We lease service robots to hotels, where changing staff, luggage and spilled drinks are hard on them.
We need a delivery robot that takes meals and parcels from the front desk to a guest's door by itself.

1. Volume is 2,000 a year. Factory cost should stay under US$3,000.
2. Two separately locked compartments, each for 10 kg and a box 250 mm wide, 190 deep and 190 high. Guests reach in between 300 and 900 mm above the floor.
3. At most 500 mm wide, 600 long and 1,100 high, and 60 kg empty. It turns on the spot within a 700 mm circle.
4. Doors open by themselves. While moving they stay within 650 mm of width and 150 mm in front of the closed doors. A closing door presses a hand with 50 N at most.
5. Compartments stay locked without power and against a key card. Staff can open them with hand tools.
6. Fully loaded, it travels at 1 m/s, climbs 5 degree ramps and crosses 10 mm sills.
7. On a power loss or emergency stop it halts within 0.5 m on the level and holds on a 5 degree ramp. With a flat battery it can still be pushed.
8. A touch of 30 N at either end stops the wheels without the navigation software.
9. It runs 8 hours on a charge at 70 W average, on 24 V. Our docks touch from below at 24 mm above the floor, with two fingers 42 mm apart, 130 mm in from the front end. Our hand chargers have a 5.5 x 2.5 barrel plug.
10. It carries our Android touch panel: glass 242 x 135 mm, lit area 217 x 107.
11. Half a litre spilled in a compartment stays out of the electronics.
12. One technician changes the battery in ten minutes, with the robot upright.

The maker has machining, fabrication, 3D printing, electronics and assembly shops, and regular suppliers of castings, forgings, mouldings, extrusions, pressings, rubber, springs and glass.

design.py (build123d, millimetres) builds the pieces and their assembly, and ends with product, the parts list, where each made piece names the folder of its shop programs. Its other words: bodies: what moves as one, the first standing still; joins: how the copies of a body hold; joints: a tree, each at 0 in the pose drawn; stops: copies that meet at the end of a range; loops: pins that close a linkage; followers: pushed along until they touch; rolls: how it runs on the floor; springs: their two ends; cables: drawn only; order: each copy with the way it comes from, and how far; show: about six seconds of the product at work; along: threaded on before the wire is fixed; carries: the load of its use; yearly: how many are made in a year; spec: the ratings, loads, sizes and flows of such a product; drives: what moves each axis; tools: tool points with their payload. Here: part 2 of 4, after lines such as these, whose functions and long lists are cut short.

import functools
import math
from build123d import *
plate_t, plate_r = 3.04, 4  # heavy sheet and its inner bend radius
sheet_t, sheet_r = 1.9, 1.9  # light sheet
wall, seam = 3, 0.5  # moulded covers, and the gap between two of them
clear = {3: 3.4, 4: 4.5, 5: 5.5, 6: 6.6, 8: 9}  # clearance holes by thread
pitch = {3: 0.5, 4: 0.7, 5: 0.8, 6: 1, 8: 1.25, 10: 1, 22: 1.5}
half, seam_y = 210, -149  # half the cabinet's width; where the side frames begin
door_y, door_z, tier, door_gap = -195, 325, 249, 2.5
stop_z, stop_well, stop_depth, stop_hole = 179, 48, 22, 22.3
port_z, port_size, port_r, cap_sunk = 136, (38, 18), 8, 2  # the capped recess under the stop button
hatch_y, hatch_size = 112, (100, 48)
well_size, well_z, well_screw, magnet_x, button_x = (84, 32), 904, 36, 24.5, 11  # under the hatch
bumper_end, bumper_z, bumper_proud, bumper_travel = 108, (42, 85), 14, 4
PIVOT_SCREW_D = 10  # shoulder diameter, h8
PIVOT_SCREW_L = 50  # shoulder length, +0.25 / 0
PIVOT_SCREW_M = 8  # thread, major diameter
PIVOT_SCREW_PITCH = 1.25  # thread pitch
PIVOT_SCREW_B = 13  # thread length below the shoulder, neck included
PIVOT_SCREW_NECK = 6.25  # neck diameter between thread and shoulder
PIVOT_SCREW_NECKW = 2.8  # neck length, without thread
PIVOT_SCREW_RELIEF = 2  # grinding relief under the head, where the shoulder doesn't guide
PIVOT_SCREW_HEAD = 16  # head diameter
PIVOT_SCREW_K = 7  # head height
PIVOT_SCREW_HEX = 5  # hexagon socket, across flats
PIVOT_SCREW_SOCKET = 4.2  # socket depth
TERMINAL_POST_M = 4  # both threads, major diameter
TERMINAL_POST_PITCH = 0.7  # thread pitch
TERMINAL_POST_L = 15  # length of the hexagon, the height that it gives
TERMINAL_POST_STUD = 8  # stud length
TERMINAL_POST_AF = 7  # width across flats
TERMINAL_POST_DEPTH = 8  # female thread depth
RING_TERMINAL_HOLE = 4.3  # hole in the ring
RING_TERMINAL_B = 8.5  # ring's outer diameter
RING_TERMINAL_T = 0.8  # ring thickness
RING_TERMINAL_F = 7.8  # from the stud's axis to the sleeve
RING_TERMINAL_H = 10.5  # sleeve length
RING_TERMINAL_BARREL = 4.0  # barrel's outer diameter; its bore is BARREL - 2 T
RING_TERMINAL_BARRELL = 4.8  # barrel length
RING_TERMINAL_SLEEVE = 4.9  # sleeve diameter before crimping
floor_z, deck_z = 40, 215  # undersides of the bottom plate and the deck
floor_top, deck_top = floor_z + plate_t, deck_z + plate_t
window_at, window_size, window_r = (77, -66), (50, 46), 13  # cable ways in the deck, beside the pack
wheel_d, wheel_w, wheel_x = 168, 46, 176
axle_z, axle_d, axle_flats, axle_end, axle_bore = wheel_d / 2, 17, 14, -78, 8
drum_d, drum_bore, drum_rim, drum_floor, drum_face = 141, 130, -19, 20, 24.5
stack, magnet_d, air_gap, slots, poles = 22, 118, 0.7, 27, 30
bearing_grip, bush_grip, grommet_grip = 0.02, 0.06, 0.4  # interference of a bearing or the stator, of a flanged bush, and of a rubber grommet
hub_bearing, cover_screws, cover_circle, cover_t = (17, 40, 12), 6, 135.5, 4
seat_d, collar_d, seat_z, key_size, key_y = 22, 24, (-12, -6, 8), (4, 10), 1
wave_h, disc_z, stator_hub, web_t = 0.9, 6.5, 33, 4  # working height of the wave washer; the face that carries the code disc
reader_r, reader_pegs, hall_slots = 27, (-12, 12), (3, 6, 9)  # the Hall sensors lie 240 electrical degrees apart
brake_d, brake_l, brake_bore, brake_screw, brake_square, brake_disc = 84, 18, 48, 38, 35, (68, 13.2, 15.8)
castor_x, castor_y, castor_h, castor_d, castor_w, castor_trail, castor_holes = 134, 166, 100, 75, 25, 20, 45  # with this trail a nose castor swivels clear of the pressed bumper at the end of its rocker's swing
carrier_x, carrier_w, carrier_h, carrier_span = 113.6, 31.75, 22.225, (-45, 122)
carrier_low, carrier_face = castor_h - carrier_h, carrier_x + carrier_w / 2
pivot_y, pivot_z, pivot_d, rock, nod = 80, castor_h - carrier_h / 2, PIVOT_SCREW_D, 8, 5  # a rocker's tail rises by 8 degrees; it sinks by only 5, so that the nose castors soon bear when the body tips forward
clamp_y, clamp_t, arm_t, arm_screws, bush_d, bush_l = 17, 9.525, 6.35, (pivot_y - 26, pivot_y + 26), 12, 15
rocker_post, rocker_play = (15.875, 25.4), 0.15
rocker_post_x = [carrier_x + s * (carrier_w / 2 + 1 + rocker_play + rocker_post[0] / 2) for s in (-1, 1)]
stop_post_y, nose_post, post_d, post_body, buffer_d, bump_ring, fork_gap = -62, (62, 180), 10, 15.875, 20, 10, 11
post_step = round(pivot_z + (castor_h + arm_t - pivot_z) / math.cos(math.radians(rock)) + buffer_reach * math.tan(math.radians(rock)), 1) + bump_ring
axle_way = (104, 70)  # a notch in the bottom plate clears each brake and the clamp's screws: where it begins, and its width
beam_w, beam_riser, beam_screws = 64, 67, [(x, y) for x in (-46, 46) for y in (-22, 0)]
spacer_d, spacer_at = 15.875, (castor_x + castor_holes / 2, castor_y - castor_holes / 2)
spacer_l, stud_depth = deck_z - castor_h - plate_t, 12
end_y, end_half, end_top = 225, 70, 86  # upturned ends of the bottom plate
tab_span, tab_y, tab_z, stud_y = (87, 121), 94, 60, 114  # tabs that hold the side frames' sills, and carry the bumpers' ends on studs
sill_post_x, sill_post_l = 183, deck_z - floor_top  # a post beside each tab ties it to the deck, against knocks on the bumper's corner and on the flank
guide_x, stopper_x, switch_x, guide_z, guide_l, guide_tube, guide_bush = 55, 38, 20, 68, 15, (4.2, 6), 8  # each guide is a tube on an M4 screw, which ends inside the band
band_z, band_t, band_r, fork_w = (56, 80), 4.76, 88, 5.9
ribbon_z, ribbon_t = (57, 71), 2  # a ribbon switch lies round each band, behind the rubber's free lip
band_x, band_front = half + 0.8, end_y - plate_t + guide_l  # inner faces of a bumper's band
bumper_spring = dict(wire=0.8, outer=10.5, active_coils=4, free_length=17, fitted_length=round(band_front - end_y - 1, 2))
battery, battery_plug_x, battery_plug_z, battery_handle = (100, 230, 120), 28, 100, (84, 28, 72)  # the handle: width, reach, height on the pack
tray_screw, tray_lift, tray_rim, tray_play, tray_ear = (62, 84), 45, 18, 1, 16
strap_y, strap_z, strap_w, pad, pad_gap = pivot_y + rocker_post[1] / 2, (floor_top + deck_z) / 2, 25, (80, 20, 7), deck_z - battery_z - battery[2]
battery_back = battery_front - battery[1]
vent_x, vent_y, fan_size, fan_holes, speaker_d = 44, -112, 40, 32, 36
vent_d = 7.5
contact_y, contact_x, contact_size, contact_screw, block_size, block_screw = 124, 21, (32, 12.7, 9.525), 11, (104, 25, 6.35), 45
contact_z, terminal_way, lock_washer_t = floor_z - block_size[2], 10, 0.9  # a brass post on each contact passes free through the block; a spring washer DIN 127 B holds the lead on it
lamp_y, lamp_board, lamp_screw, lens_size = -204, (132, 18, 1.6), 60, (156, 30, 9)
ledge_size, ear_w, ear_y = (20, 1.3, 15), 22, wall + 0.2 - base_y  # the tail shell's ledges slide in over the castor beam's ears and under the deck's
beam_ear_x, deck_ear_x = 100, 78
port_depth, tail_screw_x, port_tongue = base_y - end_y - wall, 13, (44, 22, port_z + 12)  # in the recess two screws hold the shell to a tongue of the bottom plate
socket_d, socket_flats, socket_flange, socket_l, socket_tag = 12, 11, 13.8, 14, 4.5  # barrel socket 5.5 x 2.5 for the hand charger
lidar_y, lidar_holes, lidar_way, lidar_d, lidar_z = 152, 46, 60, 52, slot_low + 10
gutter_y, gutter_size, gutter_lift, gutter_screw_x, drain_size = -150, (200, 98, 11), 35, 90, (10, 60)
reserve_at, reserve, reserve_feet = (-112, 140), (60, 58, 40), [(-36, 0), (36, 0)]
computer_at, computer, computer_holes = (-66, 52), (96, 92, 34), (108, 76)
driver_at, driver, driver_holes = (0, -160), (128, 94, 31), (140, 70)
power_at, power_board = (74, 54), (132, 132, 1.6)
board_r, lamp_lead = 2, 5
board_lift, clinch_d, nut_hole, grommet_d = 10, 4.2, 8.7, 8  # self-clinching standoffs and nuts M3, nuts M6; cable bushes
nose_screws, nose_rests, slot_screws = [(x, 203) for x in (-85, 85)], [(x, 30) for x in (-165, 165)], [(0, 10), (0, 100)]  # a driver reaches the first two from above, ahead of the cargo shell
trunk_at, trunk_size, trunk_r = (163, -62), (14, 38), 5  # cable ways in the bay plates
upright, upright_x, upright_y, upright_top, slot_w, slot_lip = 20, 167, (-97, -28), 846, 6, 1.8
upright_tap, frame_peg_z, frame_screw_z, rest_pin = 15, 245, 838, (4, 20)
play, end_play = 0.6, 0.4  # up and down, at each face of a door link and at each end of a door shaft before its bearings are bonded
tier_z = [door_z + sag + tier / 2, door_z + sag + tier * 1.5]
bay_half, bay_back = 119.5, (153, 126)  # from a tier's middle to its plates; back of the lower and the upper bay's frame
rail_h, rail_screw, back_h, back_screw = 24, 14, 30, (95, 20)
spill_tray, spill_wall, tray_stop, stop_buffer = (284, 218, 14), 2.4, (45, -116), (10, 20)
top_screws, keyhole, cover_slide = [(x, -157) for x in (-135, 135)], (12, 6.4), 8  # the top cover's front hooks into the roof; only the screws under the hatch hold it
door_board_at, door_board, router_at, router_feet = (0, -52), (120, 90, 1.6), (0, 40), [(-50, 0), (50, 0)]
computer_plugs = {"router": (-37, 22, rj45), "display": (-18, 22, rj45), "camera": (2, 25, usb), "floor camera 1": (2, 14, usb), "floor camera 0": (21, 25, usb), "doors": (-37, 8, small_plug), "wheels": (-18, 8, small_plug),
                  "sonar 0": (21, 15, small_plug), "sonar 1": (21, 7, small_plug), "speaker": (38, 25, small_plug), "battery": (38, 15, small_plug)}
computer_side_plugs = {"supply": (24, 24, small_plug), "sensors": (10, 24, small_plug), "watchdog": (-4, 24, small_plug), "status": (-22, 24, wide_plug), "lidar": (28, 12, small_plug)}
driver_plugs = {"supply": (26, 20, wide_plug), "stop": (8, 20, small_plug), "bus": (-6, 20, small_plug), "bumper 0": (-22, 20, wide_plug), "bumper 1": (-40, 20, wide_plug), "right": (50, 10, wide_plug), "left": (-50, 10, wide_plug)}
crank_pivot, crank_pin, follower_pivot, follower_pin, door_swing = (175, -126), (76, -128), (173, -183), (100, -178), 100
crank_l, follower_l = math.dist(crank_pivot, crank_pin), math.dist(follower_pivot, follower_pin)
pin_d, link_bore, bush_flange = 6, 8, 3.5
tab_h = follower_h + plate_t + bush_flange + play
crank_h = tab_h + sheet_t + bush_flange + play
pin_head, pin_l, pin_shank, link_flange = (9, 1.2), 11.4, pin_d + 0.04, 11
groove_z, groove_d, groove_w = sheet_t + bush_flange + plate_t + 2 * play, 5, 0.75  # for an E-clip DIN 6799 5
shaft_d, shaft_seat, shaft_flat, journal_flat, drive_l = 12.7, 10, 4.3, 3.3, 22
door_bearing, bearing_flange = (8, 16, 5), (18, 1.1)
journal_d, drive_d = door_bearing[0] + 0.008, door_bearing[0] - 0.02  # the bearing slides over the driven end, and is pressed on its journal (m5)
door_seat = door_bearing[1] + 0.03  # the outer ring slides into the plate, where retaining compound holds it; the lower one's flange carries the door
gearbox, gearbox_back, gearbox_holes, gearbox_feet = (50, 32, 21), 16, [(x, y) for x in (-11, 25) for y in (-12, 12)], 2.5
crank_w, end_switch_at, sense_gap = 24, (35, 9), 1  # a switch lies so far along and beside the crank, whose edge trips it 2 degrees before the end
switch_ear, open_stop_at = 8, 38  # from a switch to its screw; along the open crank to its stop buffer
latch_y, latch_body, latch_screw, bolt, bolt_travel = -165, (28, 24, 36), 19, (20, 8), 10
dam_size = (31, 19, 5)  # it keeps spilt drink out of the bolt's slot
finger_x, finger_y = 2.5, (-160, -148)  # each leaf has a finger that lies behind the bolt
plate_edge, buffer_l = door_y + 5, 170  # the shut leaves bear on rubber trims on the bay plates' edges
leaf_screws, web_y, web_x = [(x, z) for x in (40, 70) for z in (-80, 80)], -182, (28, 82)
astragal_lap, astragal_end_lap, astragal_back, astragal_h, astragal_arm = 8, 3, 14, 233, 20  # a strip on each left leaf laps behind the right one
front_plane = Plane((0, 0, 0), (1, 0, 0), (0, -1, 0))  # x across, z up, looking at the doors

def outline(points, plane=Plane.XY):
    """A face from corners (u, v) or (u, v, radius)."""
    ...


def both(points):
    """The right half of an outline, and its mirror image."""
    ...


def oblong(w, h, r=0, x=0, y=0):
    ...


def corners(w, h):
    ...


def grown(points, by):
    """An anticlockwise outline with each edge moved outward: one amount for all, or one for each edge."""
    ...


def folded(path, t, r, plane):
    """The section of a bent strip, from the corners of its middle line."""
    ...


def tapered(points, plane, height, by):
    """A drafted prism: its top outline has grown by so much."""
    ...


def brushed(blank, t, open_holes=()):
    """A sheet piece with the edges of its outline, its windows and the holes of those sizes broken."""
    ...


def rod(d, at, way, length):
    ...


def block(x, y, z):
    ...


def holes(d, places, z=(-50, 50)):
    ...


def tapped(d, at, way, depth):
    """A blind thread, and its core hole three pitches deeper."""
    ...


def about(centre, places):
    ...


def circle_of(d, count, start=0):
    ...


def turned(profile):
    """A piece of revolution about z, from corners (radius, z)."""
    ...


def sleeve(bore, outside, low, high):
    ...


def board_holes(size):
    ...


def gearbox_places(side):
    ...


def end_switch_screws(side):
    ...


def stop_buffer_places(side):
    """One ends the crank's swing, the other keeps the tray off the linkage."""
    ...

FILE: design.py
# ---- Chassis
def bent_bumper_band():
    """Its forked ends ride on studs, and land on them at the end of the stroke."""
    x, y, crotch = band_x + band_t / 2, -band_front - band_t / 2, -stud_y - bumper_travel - fork_w / 2
    low, high = guide_z - fork_w / 2, guide_z + fork_w / 2
    with BuildPart() as band:
        extrude(folded([(-x, -bumper_end), (-x, y), (x, y), (x, -bumper_end)], band_t, band_r, Plane.XY.offset(band_z[0])), band_z[1] - band_z[0])
        extrude(outline([(crotch, low, fork_w / 2), (1 - bumper_end, low), (1 - bumper_end, high), (crotch, high, fork_w / 2)], Plane.YZ), x + band_t, both=True, mode=Mode.SUBTRACT)
        add([rod(d, (x, -band_front, guide_z), (0, -1, 0), band_t) for d, x in ((4, -guide_x), (4, guide_x), (grommet_d, 0))], mode=Mode.SUBTRACT)  # the middle one is for the ribbon's lead
    return band.part


def make_bumper_band():
    return brushed(bent_bumper_band(), band_t)


def vent_holes():
    """Round holes under the fan and the speaker."""
    return [p for x in (-vent_x, vent_x) for p in about((x, vent_y), [(0, 0), *circle_of(23, 6)])]


def vent_screws(side):
    return about((side * vent_x, vent_y), corners(fan_holes, fan_holes)[::2])


def tray_screws():
    return corners(2 * tray_screw[0], 2 * tray_screw[1])


def post_places():
    """The two that carry the rockers' buffers, and the two at the nose."""
    return [(s * x, y) for x, y in ((carrier_x, stop_post_y), nose_post) for s in (1, -1)]


def rocker_post_places():
    return [(s * x, pivot_y) for s in (1, -1) for x in rocker_post_x]


def sill_post_places():
    return corners(2 * sill_post_x, sum(tab_span))


@functools.cache
def bent_bottom_plate():
    side, end, mid = half - plate_t - plate_r, end_y - plate_t - plate_r, floor_z + plate_t / 2
    arch_x, (near, far) = wheel_x - wheel_w / 2 - 4, tab_span
    quarter = [(arch_x, near - 4, 10), (side - 6, near - 4, 3), (side - 6, near), (side, near), (side, far), (188, far, 6), (158, 97, 20), (108, 97, 30), (end_half, 133, 30), (end_half, end)]
    with BuildPart() as plate:
        extrude(outline(both([(p[0], -p[1], *p[2:]) for p in reversed(quarter)] + quarter), Plane.XY.offset(floor_z)), plate_t)
        for s in (-1, 1):
            extrude(folded([(s * end, mid), (s * (end_y - plate_t / 2), mid), (s * (end_y - plate_t / 2), end_top)], plate_t, plate_r, Plane.YZ), end_half, both=True)
            for e in (-1, 1):
                extrude(folded([(s * side, mid), (s * (half - plate_t / 2), mid), (s * (half - plate_t / 2), guide_z + 8)], plate_t, plate_r, Plane.XZ.offset(e * (near + far) / 2)), (far - near) / 2, both=True)
                add([rod(3, (s * side, -e * y, z), (s, 0, 0), 12) for y, z in ((tab_y, tab_z), (stud_y, guide_z))], mode=Mode.SUBTRACT)
            extrude(outline(oblong(2 * (arch_x - axle_way[0]), axle_way[1], 10, s * arch_x), Plane.XY.offset(floor_z)), plate_t, mode=Mode.SUBTRACT)
            add([rod(d, (k * x, s * end, guide_z), (0, s, 0), 12) for d, x in ((guide_bush, guide_x), (clear[8], stopper_x), (10, switch_x)) for k in (-1, 1)], mode=Mode.SUBTRACT)
            add(rod(grommet_d, (0, s * end, guide_z), (0, s, 0), 12), mode=Mode.SUBTRACT)
        foot, head, top = port_tongue
        tongue = front_plane.offset(end_y - plate_t)
        extrude(outline(both([(foot, end_top), (head, top, 8)]), tongue), plate_t)
        add([rod(4, (x, -end_y, port_z), (0, 1, 0), plate_t) for x in (-tail_screw_x, tail_screw_x)], mode=Mode.SUBTRACT)
        with BuildSketch(tongue), Locations((0, port_z)):
            Circle(socket_d / 2 + 0.15)
            Rectangle(2 * socket_d, socket_flats + 0.3, mode=Mode.INTERSECT)
        extrude(amount=plate_t, mode=Mode.SUBTRACT)
        through = (floor_z - 1, floor_top + 1)
        add(holes(clear[6], post_places() + rocker_post_places() + sill_post_places(), through) + holes(vent_d, vent_holes(), through) + holes(grommet_d, [(0, lamp_y)], through), mode=Mode.SUBTRACT)
        add(holes(nut_hole, [(x, -castor_y - y) for x, y in beam_screws], through) + holes(clear[4], tray_screws(), through), mode=Mode.SUBTRACT)
        add(holes(3, [*vent_screws(1), *vent_screws(-1), *((s * x, y) for s in (-1, 1) for x, y in ((lamp_screw, lamp_y), (block_screw, contact_y)))], through), mode=Mode.SUBTRACT)
        extrude(outline(oblong(2 * (contact_x + contact_screw) + 14, 16, 6, y=contact_y), Plane.XY.offset(floor_z)), plate_t, mode=Mode.SUBTRACT)
    return plate.part


def make_bottom_plate():
    return brushed(bent_bottom_plate(), plate_t, [vent_d])


def make_castor_beam():
    """It carries the tail castors; its +y points to the tail."""
    low, high, tip = floor_top + plate_t / 2, castor_h + plate_t / 2, castor_x + 33
    places = [p for s in (-1, 1) for p in about((s * castor_x, 0), corners(castor_holes, castor_holes))]
    under_spacers, reach = [(s * spacer_at[0], spacer_at[1] - castor_y) for s in (-1, 1)], -ear_y - castor_y
    with BuildPart() as beam:
        extrude(folded([(-tip, high), (-beam_riser, high), (-beam_riser, low), (beam_riser, low), (beam_riser, high), (tip, high)], plate_t, plate_r, Plane.XZ), beam_w / 2, both=True)
        for x in (-beam_ear_x, beam_ear_x):
            extrude(outline([(x - ear_w / 2, 0), (x + ear_w / 2, 0), (x + ear_w / 2, reach, 5), (x - ear_w / 2, reach, 5)], Plane.XY.offset(castor_h)), plate_t)
        through = (0, castor_h + 10)
        add(holes(nut_hole, [p for p in places if p not in under_spacers], through) + holes(clear[6], under_spacers + beam_screws, through), mode=Mode.SUBTRACT)
    return beam.part


def gutter_screws():
    return [(x, gutter_y) for x in (-gutter_screw_x, gutter_screw_x)]


def deck_units():
    """The holes for what stands on the deck, by diameter."""
    return {clear[3]: about((0, lidar_y), corners(lidar_holes, lidar_holes)), clinch_d: about(power_at, board_holes(power_board)) + about(computer_at, corners(*computer_holes)),
            clear[4]: nose_screws + nose_rests + slot_screws + gutter_screws(), 3: about(driver_at, corners(*driver_holes)) + about(reserve_at, reserve_feet)}


@functools.cache
def make_deck():
    side, end, mid, inner, outer = 195, 210, deck_z + plate_t / 2, deck_ear_x - ear_w / 2, deck_ear_x + ear_w / 2
    plan = [(inner, -end, 4), (inner, ear_y, 5), (outer, ear_y, 5), (outer, -end, 4), (120, -end, 20), (185, -170, 30), (side, -130), (side, 130), (185, 170, 30), (120, end, 20)]
    with BuildPart() as deck:
        extrude(outline(both(plan), Plane.XY.offset(deck_z)), plate_t)
        for s in (-1, 1):
            extrude(folded([(s * side, mid), (s * (side + plate_r + plate_t / 2), mid), (s * (side + plate_r + plate_t / 2), deck_z - 22)], plate_t, plate_r, Plane.XZ), 130, both=True)
        through = (deck_z - 1, deck_top + 1)
        add(holes(clear[6], post_places() + rocker_post_places() + sill_post_places() + [(s * spacer_at[0], -spacer_at[1]) for s in (-1, 1)], through), mode=Mode.SUBTRACT)
        add(holes(clear[5], [(s * upright_x, y) for s in (-1, 1) for y in upright_y], through), mode=Mode.SUBTRACT)
        add([hole for d, places in deck_units().items() for hole in holes(d, places, through)], mode=Mode.SUBTRACT)
        for s in (-1, 1):
            extrude(outline(oblong(*window_size, window_r, s * window_at[0], window_at[1]), Plane.XY.offset(deck_z)), plate_t, mode=Mode.SUBTRACT)
            extrude(outline(oblong(*drain_size, 4, s * (gutter_size[0] / 2 + 3), gutter_y), Plane.XY.offset(deck_z)), plate_t, mode=Mode.SUBTRACT)
    return deck.part


def round_spacer(length):
    with BuildPart() as spacer:
        Cylinder(spacer_d / 2, length, align=(Align.CENTER, Align.CENTER, Align.MIN))
        add([tapped(6, (0, 0, 0), (0, 0, 1), stud_depth), tapped(6, (0, 0, length), (0, 0, -1), stud_depth)], mode=Mode.SUBTRACT)
    return spacer.part


def make_deck_spacer():
    return round_spacer(spacer_l)


def make_sill_post():
    return round_spacer(sill_post_l)


def post_profile():
    step, top, r = post_step - floor_top, deck_z - floor_top, post_d / 2 - 0.02
    return [(0, 0), (r - 0.5, 0), (r, 0.5), (r, step), (post_body / 2, step), (post_body / 2, top), (0, top)]


def make_post():
    with BuildPart() as post:
        revolve(outline(post_profile(), Plane.XZ), Axis.Z)
        add([tapped(6, (0, 0, 0), (0, 0, 1), stud_depth), tapped(6, (0, 0, deck_z - floor_top), (0, 0, -1), stud_depth)], mode=Mode.SUBTRACT)
    return post.part


def make_rocker_post():
    """One way up it takes the pivot screw's shoulder, the other way up its thread. The battery strap is screwed to its front."""
    length, rise = deck_z - floor_top, pivot_z - floor_top
    with BuildPart() as post:
        Box(*rocker_post, length, align=(Align.CENTER, Align.CENTER, Align.MIN))
        add([tapped(6, (0, 0, 0), (0, 0, 1), stud_depth), tapped(6, (0, 0, length), (0, 0, -1), stud_depth), tapped(6, (0, rocker_post[1] / 2, strap_z - floor_top), (0, -1, 0), stud_depth)], mode=Mode.SUBTRACT)
        add([rod(d, (-rocker_post[0], 0, z), (1, 0, 0), 2 * rocker_post[0]) for d, z in ((pivot_d, rise), (8, length - rise))], mode=Mode.SUBTRACT)
    return post.part


def carrier_screws():
    return [(0, y) for y in (-clamp_y, clamp_y, *arm_screws)]


def make_wheel_carrier():
    """The beam of a rocker, about the axle's middle. Both flanks are tapped for the brake, so that it serves either side."""
    low, side = carrier_low - axle_z, carrier_w / 2
    with BuildPart() as carrier:
        add(block((-side, side), carrier_span, (low, low + carrier_h)))
        add(block((-side, side), (-axle_d / 2 - 0.05, axle_d / 2 + 0.05), (low, axle_flats / 2)), mode=Mode.SUBTRACT)
        add(holes(clear[6], carrier_screws()), mode=Mode.SUBTRACT)
        for s in (-1, 1):
            with Locations(Plane((s * side, pivot_y, pivot_z - axle_z), z_dir=(s, 0, 0))):
                CounterSinkHole(bush_d / 2, bush_d / 2 + 0.3, side, 90)
            add([tapped(4, (s * side, y, 0), (-s, 0, 0), 9) for y in (-brake_screw, brake_screw)], mode=Mode.SUBTRACT)
    return carrier.part


def make_rocker_arm():
    """It lies on the right carrier, and turned over on the left one. The castor hangs under its head; its forked tail plays between two buffers."""
    side, head, tail, r = carrier_w / 2, castor_x - carrier_x, stop_post_y - 14, fork_gap / 2
    plan = [(side, tail, 4), (side, arm_screws[1], 12), (head + 32, castor_y - 32, 20), (head + 32, castor_y + 32, 8), (head - 32, castor_y + 32, 8), (-side, castor_y - 32, 20), (-side, tail, 4),
            (-r, tail, 1), (-r, stop_post_y + 9, r), (r, stop_post_y + 9, r), (r, tail, 1)]
    with BuildPart() as arm:
        extrude(outline(plan), arm_t)
        add(holes(6, carrier_screws() + about((head, castor_y), corners(castor_holes, castor_holes))), mode=Mode.SUBTRACT)
    return arm.part


def make_axle_clamp():
    with BuildPart() as clamp:
        Box(carrier_w, 2 * clamp_y + 16, clamp_t, align=(Align.CENTER, Align.CENTER, Align.MIN))
        add(holes(clear[6], [(0, -clamp_y), (0, clamp_y)]), mode=Mode.SUBTRACT)
    return clamp.part


def coil(spring):
    return sleeve(spring["outer"] - 2 * spring["wire"], spring["outer"], 0, spring["fitted_length"])


def make_bumper_spring():
    return coil(bumper_spring)


def make_battery_tray():
    """The pack slides in between its side lips, up to the lip at its back."""
    mid, side, rear = sheet_t / 2, battery[0] / 2 + tray_play + sheet_t / 2, battery_back - sheet_t / 2
    flat, ear = side - mid - sheet_r, tray_screw[1]
    with BuildPart() as tray:
        extrude(folded([(rear, tray_rim + 12), (rear, mid), (ear + tray_ear / 2, mid)], sheet_t, sheet_r, Plane.YZ), flat, both=True)
        extrude(folded([(-side, tray_rim), (-side, mid), (side, mid), (side, tray_rim)], sheet_t, sheet_r, Plane.XZ), ear - tray_ear / 2 - 4, both=True)
        for y in (-ear, ear):
            extrude(outline(oblong(2 * tray_screw[0] + tray_ear, tray_ear, 5, y=y)), sheet_t)
        add(holes(clear[4], tray_screws()), mode=Mode.SUBTRACT)
    return tray.part


def make_battery_strap():
    x = rocker_post_x[0]
    with BuildPart() as strap:
        extrude(outline(oblong(2 * x + 18, strap_w, 4)), plate_t)
        add(holes(clear[6], [(-x, 0), (x, 0)]), mode=Mode.SUBTRACT)
    return strap.part


def contact_screws():
    return [(s * contact_x + k * contact_screw, 0) for s in (-1, 1) for k in (-1, 1)]


def make_contact_block():
    with BuildPart() as insulator:
        Box(*block_size, align=(Align.CENTER, Align.CENTER, Align.MIN))
        add(holes(clear[4], contact_screws()) + holes(terminal_way, [(-contact_x, 0), (contact_x, 0)]) + holes(clear[3], [(-block_screw, 0), (block_screw, 0)]), mode=Mode.SUBTRACT)
    return insulator.part


def make_charging_contact():
    with BuildPart() as contact:
        Box(*contact_size, align=(Align.CENTER, Align.CENTER, Align.MAX))
        add(holes(4, [(x, 0) for x in (-contact_screw, 0, contact_screw)]), mode=Mode.SUBTRACT)
    return contact.part


# ---- Hub motor, about the middle of its tyre, with z pointing outboard
def axle_profile():
    r, (collar, seat, journal) = axle_d / 2, seat_z
    return [(0, axle_end), (r - 0.5, axle_end), (r, axle_end + 0.5), (r, collar), (collar_d / 2, collar), (collar_d / 2, seat), (seat_d / 2, seat), (seat_d / 2, journal - 0.3),
            (seat_d / 2 - 0.3, journal), (r, journal), (r, drum_floor - 0.5), (r - 0.5, drum_floor), (0, drum_floor)]


flats_end, lead_z, outlet_d = carrier_face - wheel_x, -9, 5  # the flats' shoulder stops on the carrier; where the leads leave the bore
inner_bearing_z = seat_z[0] - wave_h - hub_bearing[2]
square_end = flats_end + brake_disc[1] - 2  # of the cover's square hub, which drives the brake's disc


def make_axle():
    with BuildPart() as axle:
        revolve(outline(axle_profile(), Plane.XZ), Axis.Z)
        add([block((-10, 10), sorted((s * axle_flats / 2, s * 12)), (axle_end, flats_end)) for s in (-1, 1)], mode=Mode.SUBTRACT)
        add([rod(axle_bore, (0, 0, axle_end), (0, 0, 1), lead_z + 3 - axle_end), rod(outlet_d, (0, 12, lead_z), (0, -1, 0), 24)], mode=Mode.SUBTRACT)
        add(key_body(), mode=Mode.SUBTRACT)
    return axle.part


def key_body():
    """Parallel key DIN 6885 A 4 x 4 x 10, 2.5 deep in the axle."""
    return Solid.extrude(outline(oblong(*key_size, key_size[0] / 2, y=key_y), Plane.XZ.offset(2.5 - seat_d / 2)), (0, key_size[0], 0))


def make_stator_key():
    with BuildPart() as key:
        add(key_body())
    return key.part


def drum_profile(stock=0):
    """With stock, the drum as cast."""
    out, bore, seat, hub = drum_d / 2 + stock, drum_bore / 2 - stock, (hub_bearing[1] - bearing_grip) / 2 - stock, hub_bearing[1] / 2 + 4.5
    rim, mouth, lean = drum_rim - stock, disc_z - stock, stock * 0.9
    return [(0, drum_face), (out - 2, drum_face), (out, drum_face - 2), (out + lean, rim), (bore + lean / 3, rim), (bore - lean, stack / 2 - stock), (drum_bore / 2 - 1.5, stack / 2 - stock), (drum_bore / 2 - 2, drum_floor + 0.5, 2),
            (hub + 0.8, drum_floor + 0.5, 2), (hub, mouth), (seat + 0.5, mouth), (seat, mouth + 0.5), (seat - lean / 2, drum_floor - stock), (16, drum_floor - stock), (15.5, drum_floor + 1.5, 0.8), (0, drum_floor + 1.5)]


def drum_ribs():
    rib = tapered(oblong(42, 3.4, x=43), Plane.XY.offset(drum_floor + 1), -4.5, -0.4)
    return [rib.rotate(Axis.Z, 360 * k / cover_screws) for k in range(cover_screws)]


@functools.cache
def make_drum():
    with BuildPart() as drum:
        revolve(outline(drum_profile(), Plane.XZ), Axis.Z)
        add(drum_ribs())
        add([tapped(3, (x, y, drum_rim), (0, 0, 1), 7) for x, y in circle_of(cover_circle, cover_screws)], mode=Mode.SUBTRACT)
    return drum.part


def cover_profile(stock=0):
    """With stock, the cover as cast."""
    out, spigot, seat, hub = drum_d / 2, drum_bore / 2 - 0.03 + stock, (hub_bearing[1] - bearing_grip) / 2 - stock, hub_bearing[1] / 2 + 4.5
    back, rim, mouth, floor, lean = drum_rim - cover_t, drum_rim + stock, inner_bearing_z + hub_bearing[2] + stock, inner_bearing_z + stock, stock * 0.6
    return [(14.2, back - 4), (hub, back - 4), (hub + 4, back), (out - 0.3, back), (out, rim), (spigot + lean / 3, rim), (spigot, drum_rim + 2), (spigot - 0.5, drum_rim + 2.5), (drum_bore / 2 - 4, drum_rim + 2.5), (drum_bore / 2 - 4.5, drum_rim - 0.5, 1),
            (hub + 0.5, drum_rim - 0.5, 1.5), (hub, mouth), (seat + 0.5, mouth), (seat, mouth - 0.5), (seat - lean, floor), (14.3, floor)]


@functools.cache
def square_hub(bored=True):
    root = drum_rim - cover_t - 4
    hub = tapered(oblong(brake_square, brake_square, 6), Plane.XY.offset(root), square_end - root, -0.25)
    return hub - Solid.make_cone(13.8, 14.2, root - square_end, Plane.XY.offset(square_end)) if bored else hub


def make_hub_cover():
    with BuildPart() as cover:
        revolve(outline(cover_profile(), Plane.XZ), Axis.Z)
        add(square_hub())
        add(holes(clear[3], circle_of(cover_circle, cover_screws)), mode=Mode.SUBTRACT)
    return cover.part


@functools.cache
def make_tyre():
    r, bore, z = wheel_d / 2, drum_d / 2 + 0.05, wheel_w / 2
    notch = tapered(oblong(8, 3.5, x=r), Plane.XY.offset(z + 1), -15, -0.5)
    with BuildPart() as tyre:
        revolve(outline([(bore, -z), (r - 1.5, -z, 6), (r, -2), (r, 2), (r - 1.5, z, 6), (bore, z)], Plane.XZ), Axis.Z)
        add([n.rotate(Axis.Z, 15 * k + turn) for k in range(24) for n, turn in ((notch, 0), (notch.mirror(Plane.XY), 7.5))], mode=Mode.SUBTRACT)  # tread
    return tyre.part


@functools.cache
def make_stator():
    r, bore, hub, web = magnet_d / 2 - air_gap, (seat_d - bearing_grip) / 2, stator_hub / 2, web_t / 2
    with BuildPart() as stator:
        revolve(outline([(bore, seat_z[1]), (hub, seat_z[1]), (hub, -web), (36, -web), (36, -stack / 2), (40, -stack / 2), (40, stack / 2), (36, stack / 2), (36, web), (hub, web), (hub, seat_z[2] - 1), (bore, seat_z[2] - 1)], Plane.XZ), Axis.Z)
        add(holes(9, [(0, reader_r)]) + holes(3, [(x, reader_r) for x in reader_pegs]), mode=Mode.SUBTRACT)  # for the encoder's socket and pegs
        with PolarLocations((39 + r - 1) / 2, slots):
            Box(r - 40, 5, stack)
        with BuildSketch():
            Circle(r)
            Circle(r - 2.5, mode=Mode.SUBTRACT)
            with PolarLocations(r - 1, slots, 180 / slots):
                Rectangle(6, 2.2, mode=Mode.SUBTRACT)
        extrude(amount=stack / 2, both=True)
        add(block((-key_size[0] / 2, key_size[0] / 2), (0, seat_d / 2 + 1.8), (-10, 10)), mode=Mode.SUBTRACT)
    return stator.part


@functools.cache
def make_windings():
    """A coil on each tooth, and the ring that joins them."""
    loop = Solid.extrude(outline(oblong(9, stack + 7, 3), Plane.YZ.offset(41.5)), (13, 0, 0)) - block((38, 57), (-2.5, 2.5), (-stack / 2, stack / 2))
    with BuildPart() as windings:
        add([loop.rotate(Axis.Z, 360 * k / slots) for k in range(slots)])
        add(sleeve(80.4, 86, -stack / 2 - 3, -stack / 2 - 0.5))
    return windings.part


@functools.cache
def make_magnet_ring():
    with BuildPart() as ring:
        with BuildSketch():
            Circle(drum_bore / 2 - 0.03)
            Circle(magnet_d / 2, mode=Mode.SUBTRACT)
            with PolarLocations(magnet_d / 2, poles):
                Rectangle(5, 1.2, mode=Mode.SUBTRACT)
        extrude(amount=stack / 2, both=True)
    return ring.part


def make_hall_board():
    """Its three sensors stand in slot mouths of the stator, facing the magnets."""
    angles, top = [(k + 0.5) * 360 / slots for k in hall_slots], -stack / 2 - 3.5
    with BuildPart() as board:
        revolve(outline([(50, top), (58, top), (58, top - 1.6), (50, top - 1.6)], Plane.XZ.rotated((0, 0, angles[0] - 5))), Axis.Z, angles[-1] - angles[0] + 10)
        add(block((-5, 5), (32, 52), (top - 1.6, top)))
        add([block((56.3, 57.9), (-1.1, 1.1), (top, -4)).rotate(Axis.Z, angle) for angle in angles])
    return board.part


def make_code_disc():
    """A spigot centres it in the drum's bearing seat."""
    bore, spigot = hub_bearing[1] / 2 - 1.5, hub_bearing[1] / 2 - 0.03
    return turned([(bore, disc_z - 1), (33, disc_z - 1), (33, disc_z), (spigot, disc_z), (spigot, disc_z + 1.3), (bore, disc_z + 1.3)])


def make_encoder_reader():
    """Two pegs place it on the stator's web, and its socket reaches through to the leads."""
    web = web_t / 2
    with BuildPart() as reader:
        add([block((-15, 15), (reader_r - 5, reader_r + 4), (web, web + 1.6)), block((-3, 3), (reader_r - 2, reader_r + 3), (web, disc_z - 2.2))])
        add(holes(8, [(0, reader_r)], (-web - 3, web)) + holes(2.96, [(x, reader_r) for x in reader_pegs], (-web, web)))
    return reader.part

def make_wire_clip():
    """It holds the phase wires flat on the stator's web."""
    with BuildPart() as clip:
        add(block((-7, 7), (-32, -22), (-web_t / 2 - 3.6, -web_t / 2)))
        add(block((-3.2, 3.2), (-32, -22), (-web_t / 2 - 2.6, -web_t / 2)), mode=Mode.SUBTRACT)
    return clip.part


def make_wave_washer():
    """Three waves; it stands on z = 0 at its working height."""
    rise = (wave_h - 0.25) / 2
    wave = lambda r: Edge.make_spline([(r * math.cos(a), r * math.sin(a), rise + rise * math.cos(3 * a)) for a in (math.radians(10 * k) for k in range(36))], periodic=True)
    with BuildPart() as washer:
        extrude(Face.make_surface_from_curves(wave(axle_d / 2 + 0.1), wave(collar_d / 2)), 0.25, dir=(0, 0, 1))
    return washer.part


def make_brake_body():
    """Coil, springs, armature and end plate; it stands on z = 0."""
    across, low, high = brake_disc
    with BuildPart() as body:
        add(sleeve(brake_bore, brake_d, 0, brake_l))
        add([sleeve(brake_bore - 1, across + 1, low - 0.1, high + 0.1), *holes(clear[4], [(-brake_screw, 0), (brake_screw, 0)])], mode=Mode.SUBTRACT)
    return body.part


def make_brake_disc():
    across, low, high = brake_disc
    with BuildPart() as disc:
        add(rod(across, (0, 0, low), (0, 0, 1), high - low))
        extrude(outline(oblong(brake_square, brake_square, 5)), brake_l, mode=Mode.SUBTRACT)
    return disc.part


def bearing_ring(size, outer, flange=None):
    bore, outside, width = size
    if not outer:
        return sleeve(bore, bore + (outside - bore) * 0.32, 0, width)
    inner = bore + (outside - bore) * 0.32 + 0.2
    rim = [(flange[0] / 2, 0), (flange[0] / 2, flange[1]), (outside / 2, flange[1])] if flange else [(outside / 2, 0)]
    return turned([(inner / 2, 0.3), (outside * 0.42, 0.3), (outside * 0.42, 0), *rim, (outside / 2, width), (outside * 0.42, width), (outside * 0.42, width - 0.3), (inner / 2, width - 0.3)])


# ---- Cabinet frame
def upright_section():
    """20 x 20 profile with four slots of 6."""
    h, lip = upright / 2, upright / 2 - slot_lip
    side = [(h, -h, 1.5), (h, -slot_w / 2 - 0.1), (lip, -slot_w / 2 - 0.1), (lip, -5.5), (6.6, -5.5), (3.9, -2.8), (3.9, 2.8), (6.6, 5.5), (lip, 5.5), (lip, slot_w / 2 + 0.1), (h, slot_w / 2 + 0.1)]
    return [(p[0] * c - p[1] * s, p[0] * s + p[1] * c, *p[2:]) for c, s in ((1, 0), (0, 1), (-1, 0), (0, -1)) for p in side]


def rest_pin_levels():
    """A pin in each upright lies under each bay plate, and sets its height."""
    return [z + e * bay_half - sheet_t * (e < 0) - rest_pin[0] / 2 for z in tier_z for e in (-1, 1)]


def make_upright():
    length = upright_top - deck_top
    with BuildPart() as profile:
        extrude(outline(upright_section()), length)
        add([rod(5 - pitch[5], (0, 0, 0), (0, 0, 1), length), rod(5, (0, 0, 0), (0, 0, 1), upright_tap)], mode=Mode.SUBTRACT)
        add([rod(d, (-upright, 0, z - deck_top), (1, 0, 0), 2 * upright) for d, levels in ((clear[4], [frame_screw_z]), (rest_pin[0], rest_pin_levels())) for z in levels], mode=Mode.SUBTRACT)
    return profile.part


def roof_units():
    return {clinch_d: about(door_board_at, board_holes(door_board)) + about(router_at, router_feet), clear[4]: [(-well_screw, hatch_y), (well_screw, hatch_y)]}


@functools.cache
def bay_plate(back, roof):
    """Floor and ceiling of a bay: its inner face lies at z = 0, and its rails point into the tier."""
    rail = upright_x + upright / 2
    side, end, mid, start = rail - sheet_r, back - sheet_t - sheet_r, -sheet_t / 2, upright_y[0] - upright / 2 - 2
    rail_start, rail_end = start + 2.5, back - 45
    with BuildPart() as plate:
        extrude(outline(both([(half - 5, plate_edge, seam_y - plate_edge), (half - 5, start, 3), (side, start), (side, rail_end), (side - 38, end - 4), (115, end)])), -sheet_t)
        for s in (-1, 1):
            extrude(folded([(s * side, mid), (s * (rail + sheet_t / 2), mid), (s * (rail + sheet_t / 2), rail_h)], sheet_t, sheet_r, Plane.XZ.offset(-rail_start)), rail_start - rail_end)
            for y in upright_y:
                add(block(sorted((s * (rail - upright - 0.3), s * (rail + 5))), (y - upright / 2 - 0.3, y + upright / 2 + 0.3), (-5, 5)), mode=Mode.SUBTRACT)
                add(rod(clear[5], (s * rail, y, rail_screw), (s, 0, 0), 5), mode=Mode.SUBTRACT)
            add(holes(door_seat, [(s * crank_pivot[0], crank_pivot[1])]) + holes(pin_d, [(s * follower_pivot[0], follower_pivot[1])]) + holes(clear[3], [*gearbox_places(s), (s * latch_screw, latch_y)]), mode=Mode.SUBTRACT)
            add(holes(3, end_switch_screws(s)) + holes(clear[4], stop_buffer_places(s)), mode=Mode.SUBTRACT)
            extrude(outline(oblong(*trunk_size, trunk_r, s * trunk_at[0], trunk_at[1])), -sheet_t, mode=Mode.SUBTRACT)
        extrude(folded([(end, mid), (back - sheet_t / 2, mid), (back - sheet_t / 2, back_h)], sheet_t, sheet_r, Plane.YZ), 115, both=True)
        add([rod(clear[4], (x, end, back_screw[1]), (0, 1, 0), 6) for x in (-back_screw[0], back_screw[0])], mode=Mode.SUBTRACT)
        extrude(outline(oblong(bolt[0] + 1, bolt[1] + 1, 0.5, y=latch_y)), -sheet_t, mode=Mode.SUBTRACT)
        if roof:
            for x, y in top_screws:
                extrude(outline(oblong(keyhole[1], cover_slide + keyhole[1] + 1, keyhole[1] / 2, x, y - cover_slide / 2 + 0.5)), -sheet_t, mode=Mode.SUBTRACT)
            add(holes(keyhole[0], about((0, -cover_slide), top_screws), (-5, 1)) + [hole for d, places in roof_units().items() for hole in holes(d, places, (-5, 1))], mode=Mode.SUBTRACT)
    return plate.part


def make_lower_bay_plate():
    return bay_plate(bay_back[0], False)


def make_upper_bay_plate():
    return bay_plate(bay_back[1], True)


# ---- Door linkage
shaft_body, shaft_shoulder = bay_half - crank_h - plate_t, bay_half - bearing_flange[1] - end_play  # from the middle of the tier
journal_end = shaft_shoulder + door_bearing[2]
shaft_ends = (-journal_end, bay_half + drive_l)


def shaft_profile():
    r, drive, seat, low, high = journal_d / 2, drive_d / 2, shaft_seat / 2, *shaft_ends
    steps = [(r, shaft_shoulder), (seat - 0.3, shaft_shoulder), (seat, shaft_shoulder - 0.3), (seat, shaft_body), (shaft_d / 2, shaft_body)]
    return [(0, low), (r - 0.5, low), (r, low + 0.5), *((x, -z) for x, z in steps), *reversed(steps), (r, journal_end), (drive, journal_end + 0.5), (drive, high - 0.5), (drive - 0.5, high), (0, high)]


def shaft_flats():
    """Distance from the axis, from, to."""
    return [(shaft_flat, -shaft_shoulder, -shaft_body), (shaft_flat, shaft_body, shaft_shoulder), (journal_flat, bay_half + 5, shaft_ends[1])]


def make_door_shaft():
    with BuildPart() as shaft:
        revolve(outline(shaft_profile(), Plane.XZ), Axis.Z)
        add([block((x, 10), (-10, 10), z) for x, *z in shaft_flats()], mode=Mode.SUBTRACT)
    return shaft.part


def make_door_crank():
    root = crank_w / 2
    with BuildPart() as crank:
        extrude(outline([(-root, -root, root - 1), (crank_l + 7.5, -7.5, 7), (crank_l + 7.5, 7.5, 7), (-root, root, root - 1)]), plate_t)
        add([rod(shaft_seat + 0.15, (0, 0, 0), (0, 0, 1), plate_t) - block((shaft_flat + 0.08, 10), (-10, 10), (-1, 5)), *holes(link_bore, [(crank_l, 0)])], mode=Mode.SUBTRACT)
    return crank.part


def make_door_follower():
    with BuildPart() as follower:
        extrude(outline(oblong(follower_l + 14.4, 14.4, 7.2, follower_l / 2)), plate_t)
        add(holes(link_bore, [(0, 0), (follower_l, 0)]), mode=Mode.SUBTRACT)
    return follower.part


def make_leaf_carrier():
    z, y, bend = bay_half - tab_h - sheet_t / 2, web_y + sheet_t / 2, web_y + sheet_t + sheet_r
    (bx, by), (cx, cy) = crank_pin, follower_pin
    tab = [(web_x[0], bend), (web_x[1], bend), (web_x[1], bend + 3, 1), (cx - 9, bend + 3, 1), (cx - 9, cy - 8, 6), (cx + 8, cy - 8, 7), (cx + 8, cy + 4, 7), (bx + 6, by + 9, 8), (bx - 8, by + 7, 8),
           (44, finger_y[1], 6), (finger_x, finger_y[1], 3), (finger_x, finger_y[0], 1), (web_x[0], finger_y[0], 4)]
    with BuildPart() as carrier:
        extrude(folded([(bend, -z), (y, -z), (y, z), (bend, z)], sheet_t, sheet_r, Plane.YZ.offset(web_x[0])), web_x[1] - web_x[0])
        for level in (-z, z):
            extrude(outline(tab, Plane.XY.offset(level)), sheet_t / 2, both=True)
        add(holes(pin_d, [crank_pin, follower_pin], (-tier, tier)) + [rod(4, (x, web_y, z), (0, 1, 0), 3) for x, z in leaf_screws], mode=Mode.SUBTRACT)
    return carrier.part


def make_astragal():
    """In the frame of its leaf, whose two inner screws hold it. It shuts the slit between the leaves to a card; the other leaf's fingers pass its notched ends."""
    (x, z), top, notch = leaf_screws[1], astragal_h / 2, bay_half - tab_h - sheet_t - 1.5
    low, high = z - astragal_arm / 2, z + astragal_arm / 2
    upper = [(astragal_back, low, 4), (x + 14, low, 4), (x + 14, high, 4), (astragal_back, high, 4), (astragal_back, top, 3), (-astragal_end_lap, top, 3), (-astragal_end_lap, notch, 1), (-astragal_lap, notch, 2)]
    with BuildPart() as strip:
        extrude(outline([*upper, *((u, -v, r) for u, v, r in reversed(upper))]), sheet_t)
        add(holes(4, leaf_screws[:2]), mode=Mode.SUBTRACT)
    return strip.part


def make_sill_dam():
    with BuildPart() as dam:
        extrude(outline(oblong(*dam_size[:2], 4)), dam_size[2])
        extrude(outline(oblong(bolt[0] + 1.5, bolt[1] + 1.5, 1)), dam_size[2], mode=Mode.SUBTRACT)
    return dam.part


def make_link_pin():
    r = pin_shank / 2
    return turned([(0, -pin_head[1]), (pin_head[0] / 2, -pin_head[1]), (pin_head[0] / 2, 0), (r, 0), (r, groove_z), (groove_d / 2, groove_z), (groove_d / 2, groove_z + groove_w), (r, groove_z + groove_w), (r, pin_l - 0.3), (r - 0.3, pin_l), (0, pin_l)])


def make_link_bush():
    r, bore = link_bore / 2 + 0.04, pin_d / 2 + 0.1
    return turned([(bore + 0.3, -bush_flange), (link_flange / 2, -bush_flange), (link_flange / 2, 0), (r, 0), (r, 2.7), (r - 0.3, 3), (bore, 3), (bore, 0.3 - bush_flange)])


# ---- Boards
def bare_board(size, places, lead=()):
    with BuildPart() as board:
        extrude(outline(oblong(*size[:2], board_r)), size[2])
        add(holes(3.2, places) + holes(lamp_lead, lead), mode=Mode.SUBTRACT)
    return board.part


def make_power_board():
    return bare_board(power_board, board_holes(power_board))


def make_door_board():
    return bare_board(door_board, board_holes(door_board))


def make_lamp_board():
    return bare_board(lamp_board, [(-lamp_screw, 0), (lamp_screw, 0)], [(0, 0)])


# ---- Bought parts
def screw(d, length, head, socket):
    with BuildPart() as piece:
        revolve(outline([(0, -length), (d / 2 - 0.4, -length), (d / 2, 0.4 - length), (d / 2, 0), *head, (0, head[-1][1])], Plane.XZ), Axis.Z)
        with BuildSketch(Plane.XY.offset(head[-1][1])):
            RegularPolygon(socket / 2, 6, major_radius=False)
        extrude(amount=-head[-1][1] * 0.55, mode=Mode.SUBTRACT)
    return piece.part


@functools.cache
def button_screw(d, length):
    across, high, socket = {3: (5.7, 1.65, 2), 4: (7.6, 2.2, 2.5), 5: (9.5, 2.75, 3), 6: (10.5, 3.3, 4)}[d]
    return screw(d, length, [(across / 2, 0), (across / 2, high * 0.4, high * 0.5), (socket * 0.65, high)], socket)


@functools.cache
def cap_screw(d, length):
    across, socket = {3: (5.5, 2.5), 4: (7, 3), 5: (8.5, 4), 6: (10, 5), 8: (13, 6)}[d]
    return screw(d, length, [(across / 2, 0), (across / 2, d * 0.9), (across / 2 - d * 0.1, d)], socket)


@functools.cache
def tapping_screw(d, length):
    with BuildPart() as piece:
        revolve(outline([(0, -length), (d * 0.1, -length), (d / 2, d * 0.8 - length), (d / 2, 0), (d * 0.95, 0), (d * 0.95, d * 0.83, d * 0.4), (0, d * 0.83)], Plane.XZ), Axis.Z)
        add([block((-a, a), (-b, b), (d * 0.4, d)) for a, b in ((d / 2, d / 8), (d / 8, d / 2))], mode=Mode.SUBTRACT)
    return piece.part


def shoulder_screw(d, length, thread, tip, head, socket):
    """Its head bears on z = 0."""
    across, high = head
    with BuildPart() as piece:
        add([screw(thread, length + tip, [(across / 2, 0), (across / 2, high - 0.5), (across / 2 - 0.5, high)], socket), rod(d - 0.03, (0, 0, 0), (0, 0, -1), length)])
    return piece.part


def make_pivot_screw_screw():
    down = (Align.CENTER, Align.CENTER, Align.MAX)
    with BuildPart() as screw:
        with Locations((0, 0, PIVOT_SCREW_L + PIVOT_SCREW_K)):
            Cylinder(PIVOT_SCREW_HEAD / 2, PIVOT_SCREW_K, align=down)
        chamfer(screw.edges().group_by(Axis.Z)[-1], 0.04 * PIVOT_SCREW_HEAD)
        with BuildSketch(Plane.XY.offset(PIVOT_SCREW_L + PIVOT_SCREW_K)):
            RegularPolygon(PIVOT_SCREW_HEX / 2, 6, major_radius=False)
        extrude(amount=-PIVOT_SCREW_SOCKET, mode=Mode.SUBTRACT)
        with Locations((0, 0, PIVOT_SCREW_L)):
            Cylinder(0.47 * PIVOT_SCREW_D, PIVOT_SCREW_RELIEF, align=down)
        with Locations((0, 0, PIVOT_SCREW_L - PIVOT_SCREW_RELIEF)):
            Cylinder(PIVOT_SCREW_D / 2, PIVOT_SCREW_L - PIVOT_SCREW_RELIEF, align=down)  # the ground shoulder
        chamfer(screw.edges().group_by(Axis.Z)[0], 0.03 * PIVOT_SCREW_D)
        Cylinder(PIVOT_SCREW_NECK / 2, PIVOT_SCREW_NECKW, align=down)
        with Locations((0, 0, -PIVOT_SCREW_NECKW)):
            Cylinder(PIVOT_SCREW_M / 2, PIVOT_SCREW_B - PIVOT_SCREW_NECKW, align=down)  # the thread, at its major diameter
        chamfer(screw.edges().group_by(Axis.Z)[0], 0.6 * PIVOT_SCREW_PITCH)
    return screw.part


def hexagon_nut(d, across, high):
    with BuildPart() as nut:
        with BuildSketch():
            RegularPolygon(across / 2, 6, major_radius=False)
            Circle(d / 2, mode=Mode.SUBTRACT)
        extrude(amount=high)
    return nut.part


def make_rest_pin():
    """Slotted spring pin, as pressed in."""
    d, length = rest_pin
    with BuildPart() as pin:
        revolve(outline([(d / 2 - 0.8, 0), (d / 2 - 0.4, 0), (d / 2, 0.75), (d / 2, length - 0.75), (d / 2 - 0.4, length), (d / 2 - 0.8, length)], Plane.XZ), Axis.Z)
        add(block((-0.25, 0.25), (0, d), (0, length)), mode=Mode.SUBTRACT)
    return pin.part


def make_ribbon_switch():
    x, y = band_x + band_t + ribbon_t / 2, -band_front - band_t - ribbon_t / 2
    with BuildPart() as ribbon:
        extrude(folded([(-x, -stud_y - 10), (-x, y), (x, y), (x, -stud_y - 10)], ribbon_t, band_r + band_t, Plane.XY.offset(ribbon_z[0])), ribbon_z[1] - ribbon_z[0])
    return ribbon.part


def make_stop_buffer():
    d, high = stop_buffer
    return turned([(2, 0), (d / 2, 0), (d / 2, high, 0.8), (0, high), (0, 10), (2, 10)])


def make_latch_body():
    """It stands on the outer face of a bay plate, which is z = 0."""
    wide, deep, high = latch_body
    with BuildPart() as body:
        add(unit(latch_body, 2))
        extrude(outline(oblong(2 * latch_screw + 10, deep, 2)), 4)
        add(holes(3, [(-latch_screw, 0), (latch_screw, 0)]), mode=Mode.SUBTRACT)
        add([block((-bolt[0] / 2 - 0.1, bolt[0] / 2 + 0.1), (-bolt[1] / 2 - 0.1, bolt[1] / 2 + 0.1), (0, 16 + bolt_travel)), block((-2.2, 2.2), (0, deep), (9.8, 14.2 + bolt_travel))], mode=Mode.SUBTRACT)
    return body.part


def make_latch_bolt():
    """A deadbolt, square toward the leaves: it is held drawn until both are shut. The pin at its back draws it by hand."""
    w, tip = bolt[1] / 2, -sheet_t - tab_h - sheet_t - 3
    with BuildPart() as tongue:
        extrude(outline([(-w, 16), (-w, tip), (w - 1, tip), (w, tip + 1), (w, 16)], Plane.YZ), bolt[0] / 2, both=True)
        add(rod(4, (0, 0, 12), (0, 1, 0), latch_body[1] / 2 + 8))
    return tongue.part


@functools.cache
def pillar(length):
    """Hexagon pillar, tapped M4 at both ends."""
    with BuildPart() as piece:
        with BuildSketch():
            RegularPolygon(3.5, 6, major_radius=False)
        extrude(amount=length)
        add([rod(4, (0, 0, 0), (0, 0, 1), 10), rod(4, (0, 0, length), (0, 0, -1), 10)], mode=Mode.SUBTRACT)
    return piece.part


def clinch_nut(d):
    shank, across, high = {3: (clinch_d, 6.3, 1.5), 6: (nut_hole, 11, 4)}[d]
    return turned([(d / 2, -0.9), (shank / 2, -0.9), (shank / 2, 0), (across / 2, 0), (across / 2, high), (d / 2, high)])


def make_slot_nut():
    """Its shoulders lie at z = 0, under the lips of the slot."""
    with BuildPart() as nut:
        extrude(outline(both([(2.8, -3.7), (4.8, -1.7), (4.8, 0), (2.9, 0), (2.9, 1), ]), Plane.YZ), 6, both=True)
        add(holes(5, [(0, 0)]), mode=Mode.SUBTRACT)
    return nut.part


def make_e_clip():
    with BuildPart() as clip:
        Cylinder(5.5, 0.7, align=(Align.CENTER, Align.CENTER, Align.MIN))
        add(holes(5, [(0, 0)]), mode=Mode.SUBTRACT)
        extrude(outline([(0, -2.1), (2, -2.1), (6, -3.6), (6, 3.6), (2, 2.1), (0, 2.1)]), 1, mode=Mode.SUBTRACT)
    return clip.part


def flanged_bush(bore, outside, flange, length, grip=bush_grip):
    """For a hole of the outside's size; the flange, 1 thick, stands on z = 0."""
    r = (outside + grip) / 2
    return turned([(bore / 2, 1), (flange / 2, 1), (flange / 2, 0), (r, 0), (r, 1 - length), (bore / 2, 1 - length)])


def oblong_grommet(size, r, depth):
    """It lines a cable way with a wall of 1; the flange stands on z = 0."""
    way = oblong(*size, r)
    with BuildPart() as grommet:
        extrude(outline(grown(way, 1.5)), 1)
        extrude(outline(grown(way, grommet_grip / 2)), -depth)
        extrude(outline(grown(way, -1)), depth, both=True, mode=Mode.SUBTRACT)
    return grommet.part


def make_door_buffer():
    """Edge trim, in the frame of its bay plate."""
    nose, back, lip = door_y + wall, plate_edge + 6, 1.1
    section = [(nose, -sheet_t - lip, 1), (back, -sheet_t - lip), (back, -sheet_t), (plate_edge, -sheet_t), (plate_edge, 0), (back, 0), (back, lip), (nose, lip, 1)]
    with BuildPart() as trim:
        extrude(outline(section, Plane.YZ), buffer_l / 2, both=True)
    return trim.part


def make_battery():
    """It stands on z = 0, with its front face at y = 0."""
    (wide, long, high), (grip, reach, level) = battery, battery_handle
    with BuildPart() as pack:
        add(block((-wide / 2, wide / 2), (-long, 0), (0, high)))
        fillet(pack.edges(), 5)
        extrude(folded([(-grip / 2, -1), (-grip / 2, reach), (grip / 2, reach), (grip / 2, -1)], 4, 6, Plane.XY.offset(level)), 6, both=True)
        extrude(outline(oblong(16, 16, 2, battery_plug_x, battery_plug_z), front_plane), -13)  # XT60 socket and plug
        extrude(outline(oblong(10, 12, 2, -battery_plug_x, battery_plug_z), front_plane), -13)  # the gauge's socket and plug
    return pack.part


def make_terminal_post_standoff():
    up, down = (Align.CENTER, Align.CENTER, Align.MIN), (Align.CENTER, Align.CENTER, Align.MAX)
    with BuildPart() as standoff:
        Cylinder(0.59 * TERMINAL_POST_AF, TERMINAL_POST_L, align=up)
        chamfer(standoff.edges().filter_by(GeomType.CIRCLE), 0.08 * TERMINAL_POST_AF)  # turned ends, which cut the hexagon's corners
        with BuildSketch():
            RegularPolygon(TERMINAL_POST_AF / 2, 6, major_radius=False, rotation=30)
        extrude(amount=TERMINAL_POST_L, mode=Mode.INTERSECT)
        with Locations((0, 0, TERMINAL_POST_L)):
            Cylinder(TERMINAL_POST_M / 2, TERMINAL_POST_DEPTH, align=down, mode=Mode.SUBTRACT)  # female thread, at its major diameter
        Cylinder(TERMINAL_POST_M / 2 - 0.65 * TERMINAL_POST_PITCH, 1.5 * TERMINAL_POST_PITCH, align=down)  # undercut
        with Locations((0, 0, -1.5 * TERMINAL_POST_PITCH)):
            Cylinder(TERMINAL_POST_M / 2, TERMINAL_POST_STUD - 1.5 * TERMINAL_POST_PITCH, align=down)  # stud
        chamfer(standoff.edges().group_by(Axis.Z)[0], 0.6 * TERMINAL_POST_PITCH)
    return standoff.part


def make_ring_terminal_terminal():
    with BuildPart() as terminal:
        with BuildSketch():
            Circle(RING_TERMINAL_B / 2)
            with Locations((RING_TERMINAL_F / 2 - 0.1, 0)):
                Rectangle(RING_TERMINAL_F - 0.2, 0.85 * RING_TERMINAL_BARREL)  # the neck, which runs into the barrel
            Circle(RING_TERMINAL_HOLE / 2, mode=Mode.SUBTRACT)
        extrude(amount=RING_TERMINAL_T)
        with BuildSketch(Plane.YZ.offset(RING_TERMINAL_F - 0.8)):
            with Locations((0, RING_TERMINAL_BARREL / 2)):
                Circle(RING_TERMINAL_BARREL / 2)
                Circle(RING_TERMINAL_BARREL / 2 - RING_TERMINAL_T, mode=Mode.SUBTRACT)
        extrude(amount=RING_TERMINAL_BARRELL)
    return terminal.part


def make_ring_terminal_sleeve():
    with BuildPart() as sleeve:
        with BuildSketch(Plane.YZ.offset(RING_TERMINAL_F)):
            with Locations((0, RING_TERMINAL_BARREL / 2)):
                Circle(RING_TERMINAL_SLEEVE / 2)
                Circle(RING_TERMINAL_BARREL / 2 + 0.03, mode=Mode.SUBTRACT)
        extrude(amount=RING_TERMINAL_H)
        fillet(sleeve.edges().filter_by(GeomType.CIRCLE).group_by(Axis.X)[-1].sort_by(SortBy.RADIUS)[-1], 0.2)
    return sleeve.part


def make_lock_washer():
    """Pressed flat."""
    with BuildPart() as washer:
        add(sleeve(4.1, 7.6, 0, lock_washer_t))
        add(block((0, 4), (-0.15, 0.15), (0, lock_washer_t)), mode=Mode.SUBTRACT)
    return washer.part


def make_charging_socket():
    """The panel's front is z = 0."""
    with BuildPart() as socket:
        add(rod(socket_d, (0, 0, 0), (0, 0, -1), socket_l))
        Box(socket_d, socket_flats, 2 * socket_l, mode=Mode.INTERSECT)
        add([rod(socket_flange, (0, 0, 0), (0, 0, 1), 2), *(block((-1.1, 1.1), (y - 0.2, y + 0.2), (-socket_l - socket_tag, -socket_l)) for y in (0, -4))])
        add(sleeve(2.45, 6.3, -8, 2), mode=Mode.SUBTRACT)
    return socket.part


def make_castor_plate():
    with BuildPart() as plate:
        extrude(outline(oblong(60, 60, 6)), -2.5)
        add(rod(42, (0, 0, -2.5), (0, 0, -1), 5))
        add(holes(clear[6], corners(castor_holes, castor_holes)), mode=Mode.SUBTRACT)
    return plate.part


def make_castor_fork():
    hub, inner = castor_d / 2 - castor_h, castor_w / 2 + 1.5
    with BuildPart() as fork:
        add(rod(42, (0, 0, -7.6), (0, 0, -1), 7))
        for x in (-inner - 2.2, inner):
            extrude(outline([(14, -12), (-15, -12), (-castor_trail - 10, hub - 8, 8), (-castor_trail + 6, hub - 8, 8)], Plane.YZ.offset(x)), 2.2)
        add(rod(6, (-inner - 3, -castor_trail, hub), (1, 0, 0), 2 * inner + 6))
    return fork.part


def make_castor_wheel():
    r, z = castor_d / 2, castor_w / 2
    return turned([(3.05, -z - 1.4), (9, -z - 1.4), (10, -z + 3), (r - 9, -z + 3), (r - 8, -z), (r, -z, 5), (r, z, 5), (r - 8, z), (r - 9, z - 3), (10, z - 3), (9, z + 1.4), (3.05, z + 1.4)])


def unit(size, r=3, feet=None, foot_hole=None):
    """A boxed unit on z = 0, with a 2 mm flange for its screws."""
    with BuildPart() as box:
        extrude(outline(oblong(*size[:2], r)), size[2])
        if feet:
            extrude(outline(oblong(max(x for x, y in feet) * 2 + 10, size[1], r)), 2)
            add(holes(foot_hole, feet), mode=Mode.SUBTRACT)
    return box.part


def plugs(table, face, way=1):
    return [face * block((x - wide / 2, x + wide / 2), (z - high / 2, z + high / 2), sorted((-way, way * long))) for x, z, (wide, high, long) in table.values()]


def make_computer():
    side = Plane.YZ.offset(computer[0] / 2)
    return finned(computer, corners(*computer_holes), plugs(computer_plugs, front_plane.offset(computer[1] / 2)) + plugs(computer_side_plugs, side))


def make_wheel_driver():
    return finned(driver, corners(*driver_holes), plugs(driver_plugs, front_plane.offset(-driver[1] / 2), -1))


def finned(size, feet, fittings):
    with BuildPart() as box:
        add([unit(size, 3, feet, clear[3]), *fittings])
        with Locations((0, 0, size[2])), GridLocations(8, 1, int(size[0] / 8) - 1, 1):
            Box(4, size[1], 8, mode=Mode.SUBTRACT)
    return box.part


def make_lidar_base():
    with BuildPart() as base:
        add(unit((56, 56, 8), 4))
        Cylinder(lidar_d / 2, lidar_z - deck_top, align=(Align.CENTER, Align.CENTER, Align.MIN))
        add(holes(3, corners(lidar_holes, lidar_holes), (0, 6)), mode=Mode.SUBTRACT)
    return base.part


def make_lidar_window():
    return turned([(0, 0), (27, 0), (25, 25, 4), (0, 25)])


def make_gearbox():
    """The output's axis is z; the case stands on four feet."""
    long, wide, high = gearbox
    with BuildPart() as case:
        extrude(outline(oblong(long, wide, 4, long / 2 - gearbox_back), Plane.XY.offset(gearbox_feet)), high)
        add([rod(7, (x, y, 0), (0, 0, 1), gearbox_feet) for x, y in gearbox_holes])
        add([rod(24.4, (long - gearbox_back, 0, 13), (1, 0, 0), 33), rod(22, (long - gearbox_back + 33, 0, 13), (1, 0, 0), 11)])  # motor and encoder
        add(holes(13.2, [(0, 0)]) + holes(26.4, [(0, 0)], (8.9, 17.1)) + holes(3, gearbox_holes, (0, 7)), mode=Mode.SUBTRACT)
    return case.part


def make_gearbox_output():
    """The clutch between the worm wheel and the hollow shaft is left out"""
    with BuildPart() as output:
        add([rod(13, (0, 0, gearbox_feet + 1), (0, 0, 1), gearbox[2] - 1), rod(26, (0, 0, 9), (0, 0, 1), 8)])  # hollow shaft and worm wheel
        add(rod(door_bearing[0] + 0.03, (0, 0, 0), (0, 0, 1), 30) - block((journal_flat + 0.02, 9), (-9, 9), (0, 30)), mode=Mode.SUBTRACT)
    return output.part


def make_end_switch():
    """Its ear points to +x."""
    with BuildPart() as switch:
        extrude(outline(oblong(9, 9, 2)), crank_h + end_play - sense_gap)
        extrude(outline(oblong(switch_ear + 4, 9, 2, switch_ear / 2 + 2)), 2)
        add(holes(clear[3], [(switch_ear, 0)]), mode=Mode.SUBTRACT)
    return switch.part


def make_bumper_switch():
    """Its shoulder lies at z = 0, and its plunger points to -z."""
    with BuildPart() as switch:
        add([rod(10, (0, 0, 0), (0, 0, -1), plate_t + 4), rod(15, (0, 0, 0), (0, 0, 1), 18)])
        add(rod(5.1, (0, 0, 2), (0, 0, -1), 12), mode=Mode.SUBTRACT)
    return switch.part


def make_switch_plunger():
    tip = end_y - plate_t - band_front
    return turned([(0, tip), (2.5, tip, 1.5), (2.5, -3), (0, -3)])


def make_stop_body():
    """For a panel hole of 22.3; the panel's front is z = 0."""
    with BuildPart() as body:
        revolve(outline([(0, -16), (11, -16), (11, 0), (14.5, 0), (14.5, 5), (6.1, 5), (6.1, -5), (0, -5)], Plane.XZ), Axis.Z)
        add(block((-7.5, 7.5), (-7.5, 7.5), (-46, -16)))
    return body.part


def make_stop_head():
    """Finger and thumb turn it free by its bar, inside the well."""
    with BuildPart() as head:
        add(turned([(0, -1), (6, -1), (6, 9.5), (15, 9.5), (15, 13, 1.5), (0, 13.5)]))
        extrude(outline([(-14, 11), (14, 11), (14, stop_depth - 0.5, 5), (-14, stop_depth - 0.5, 5)], Plane.YZ), 2.5, both=True)
    return head.part
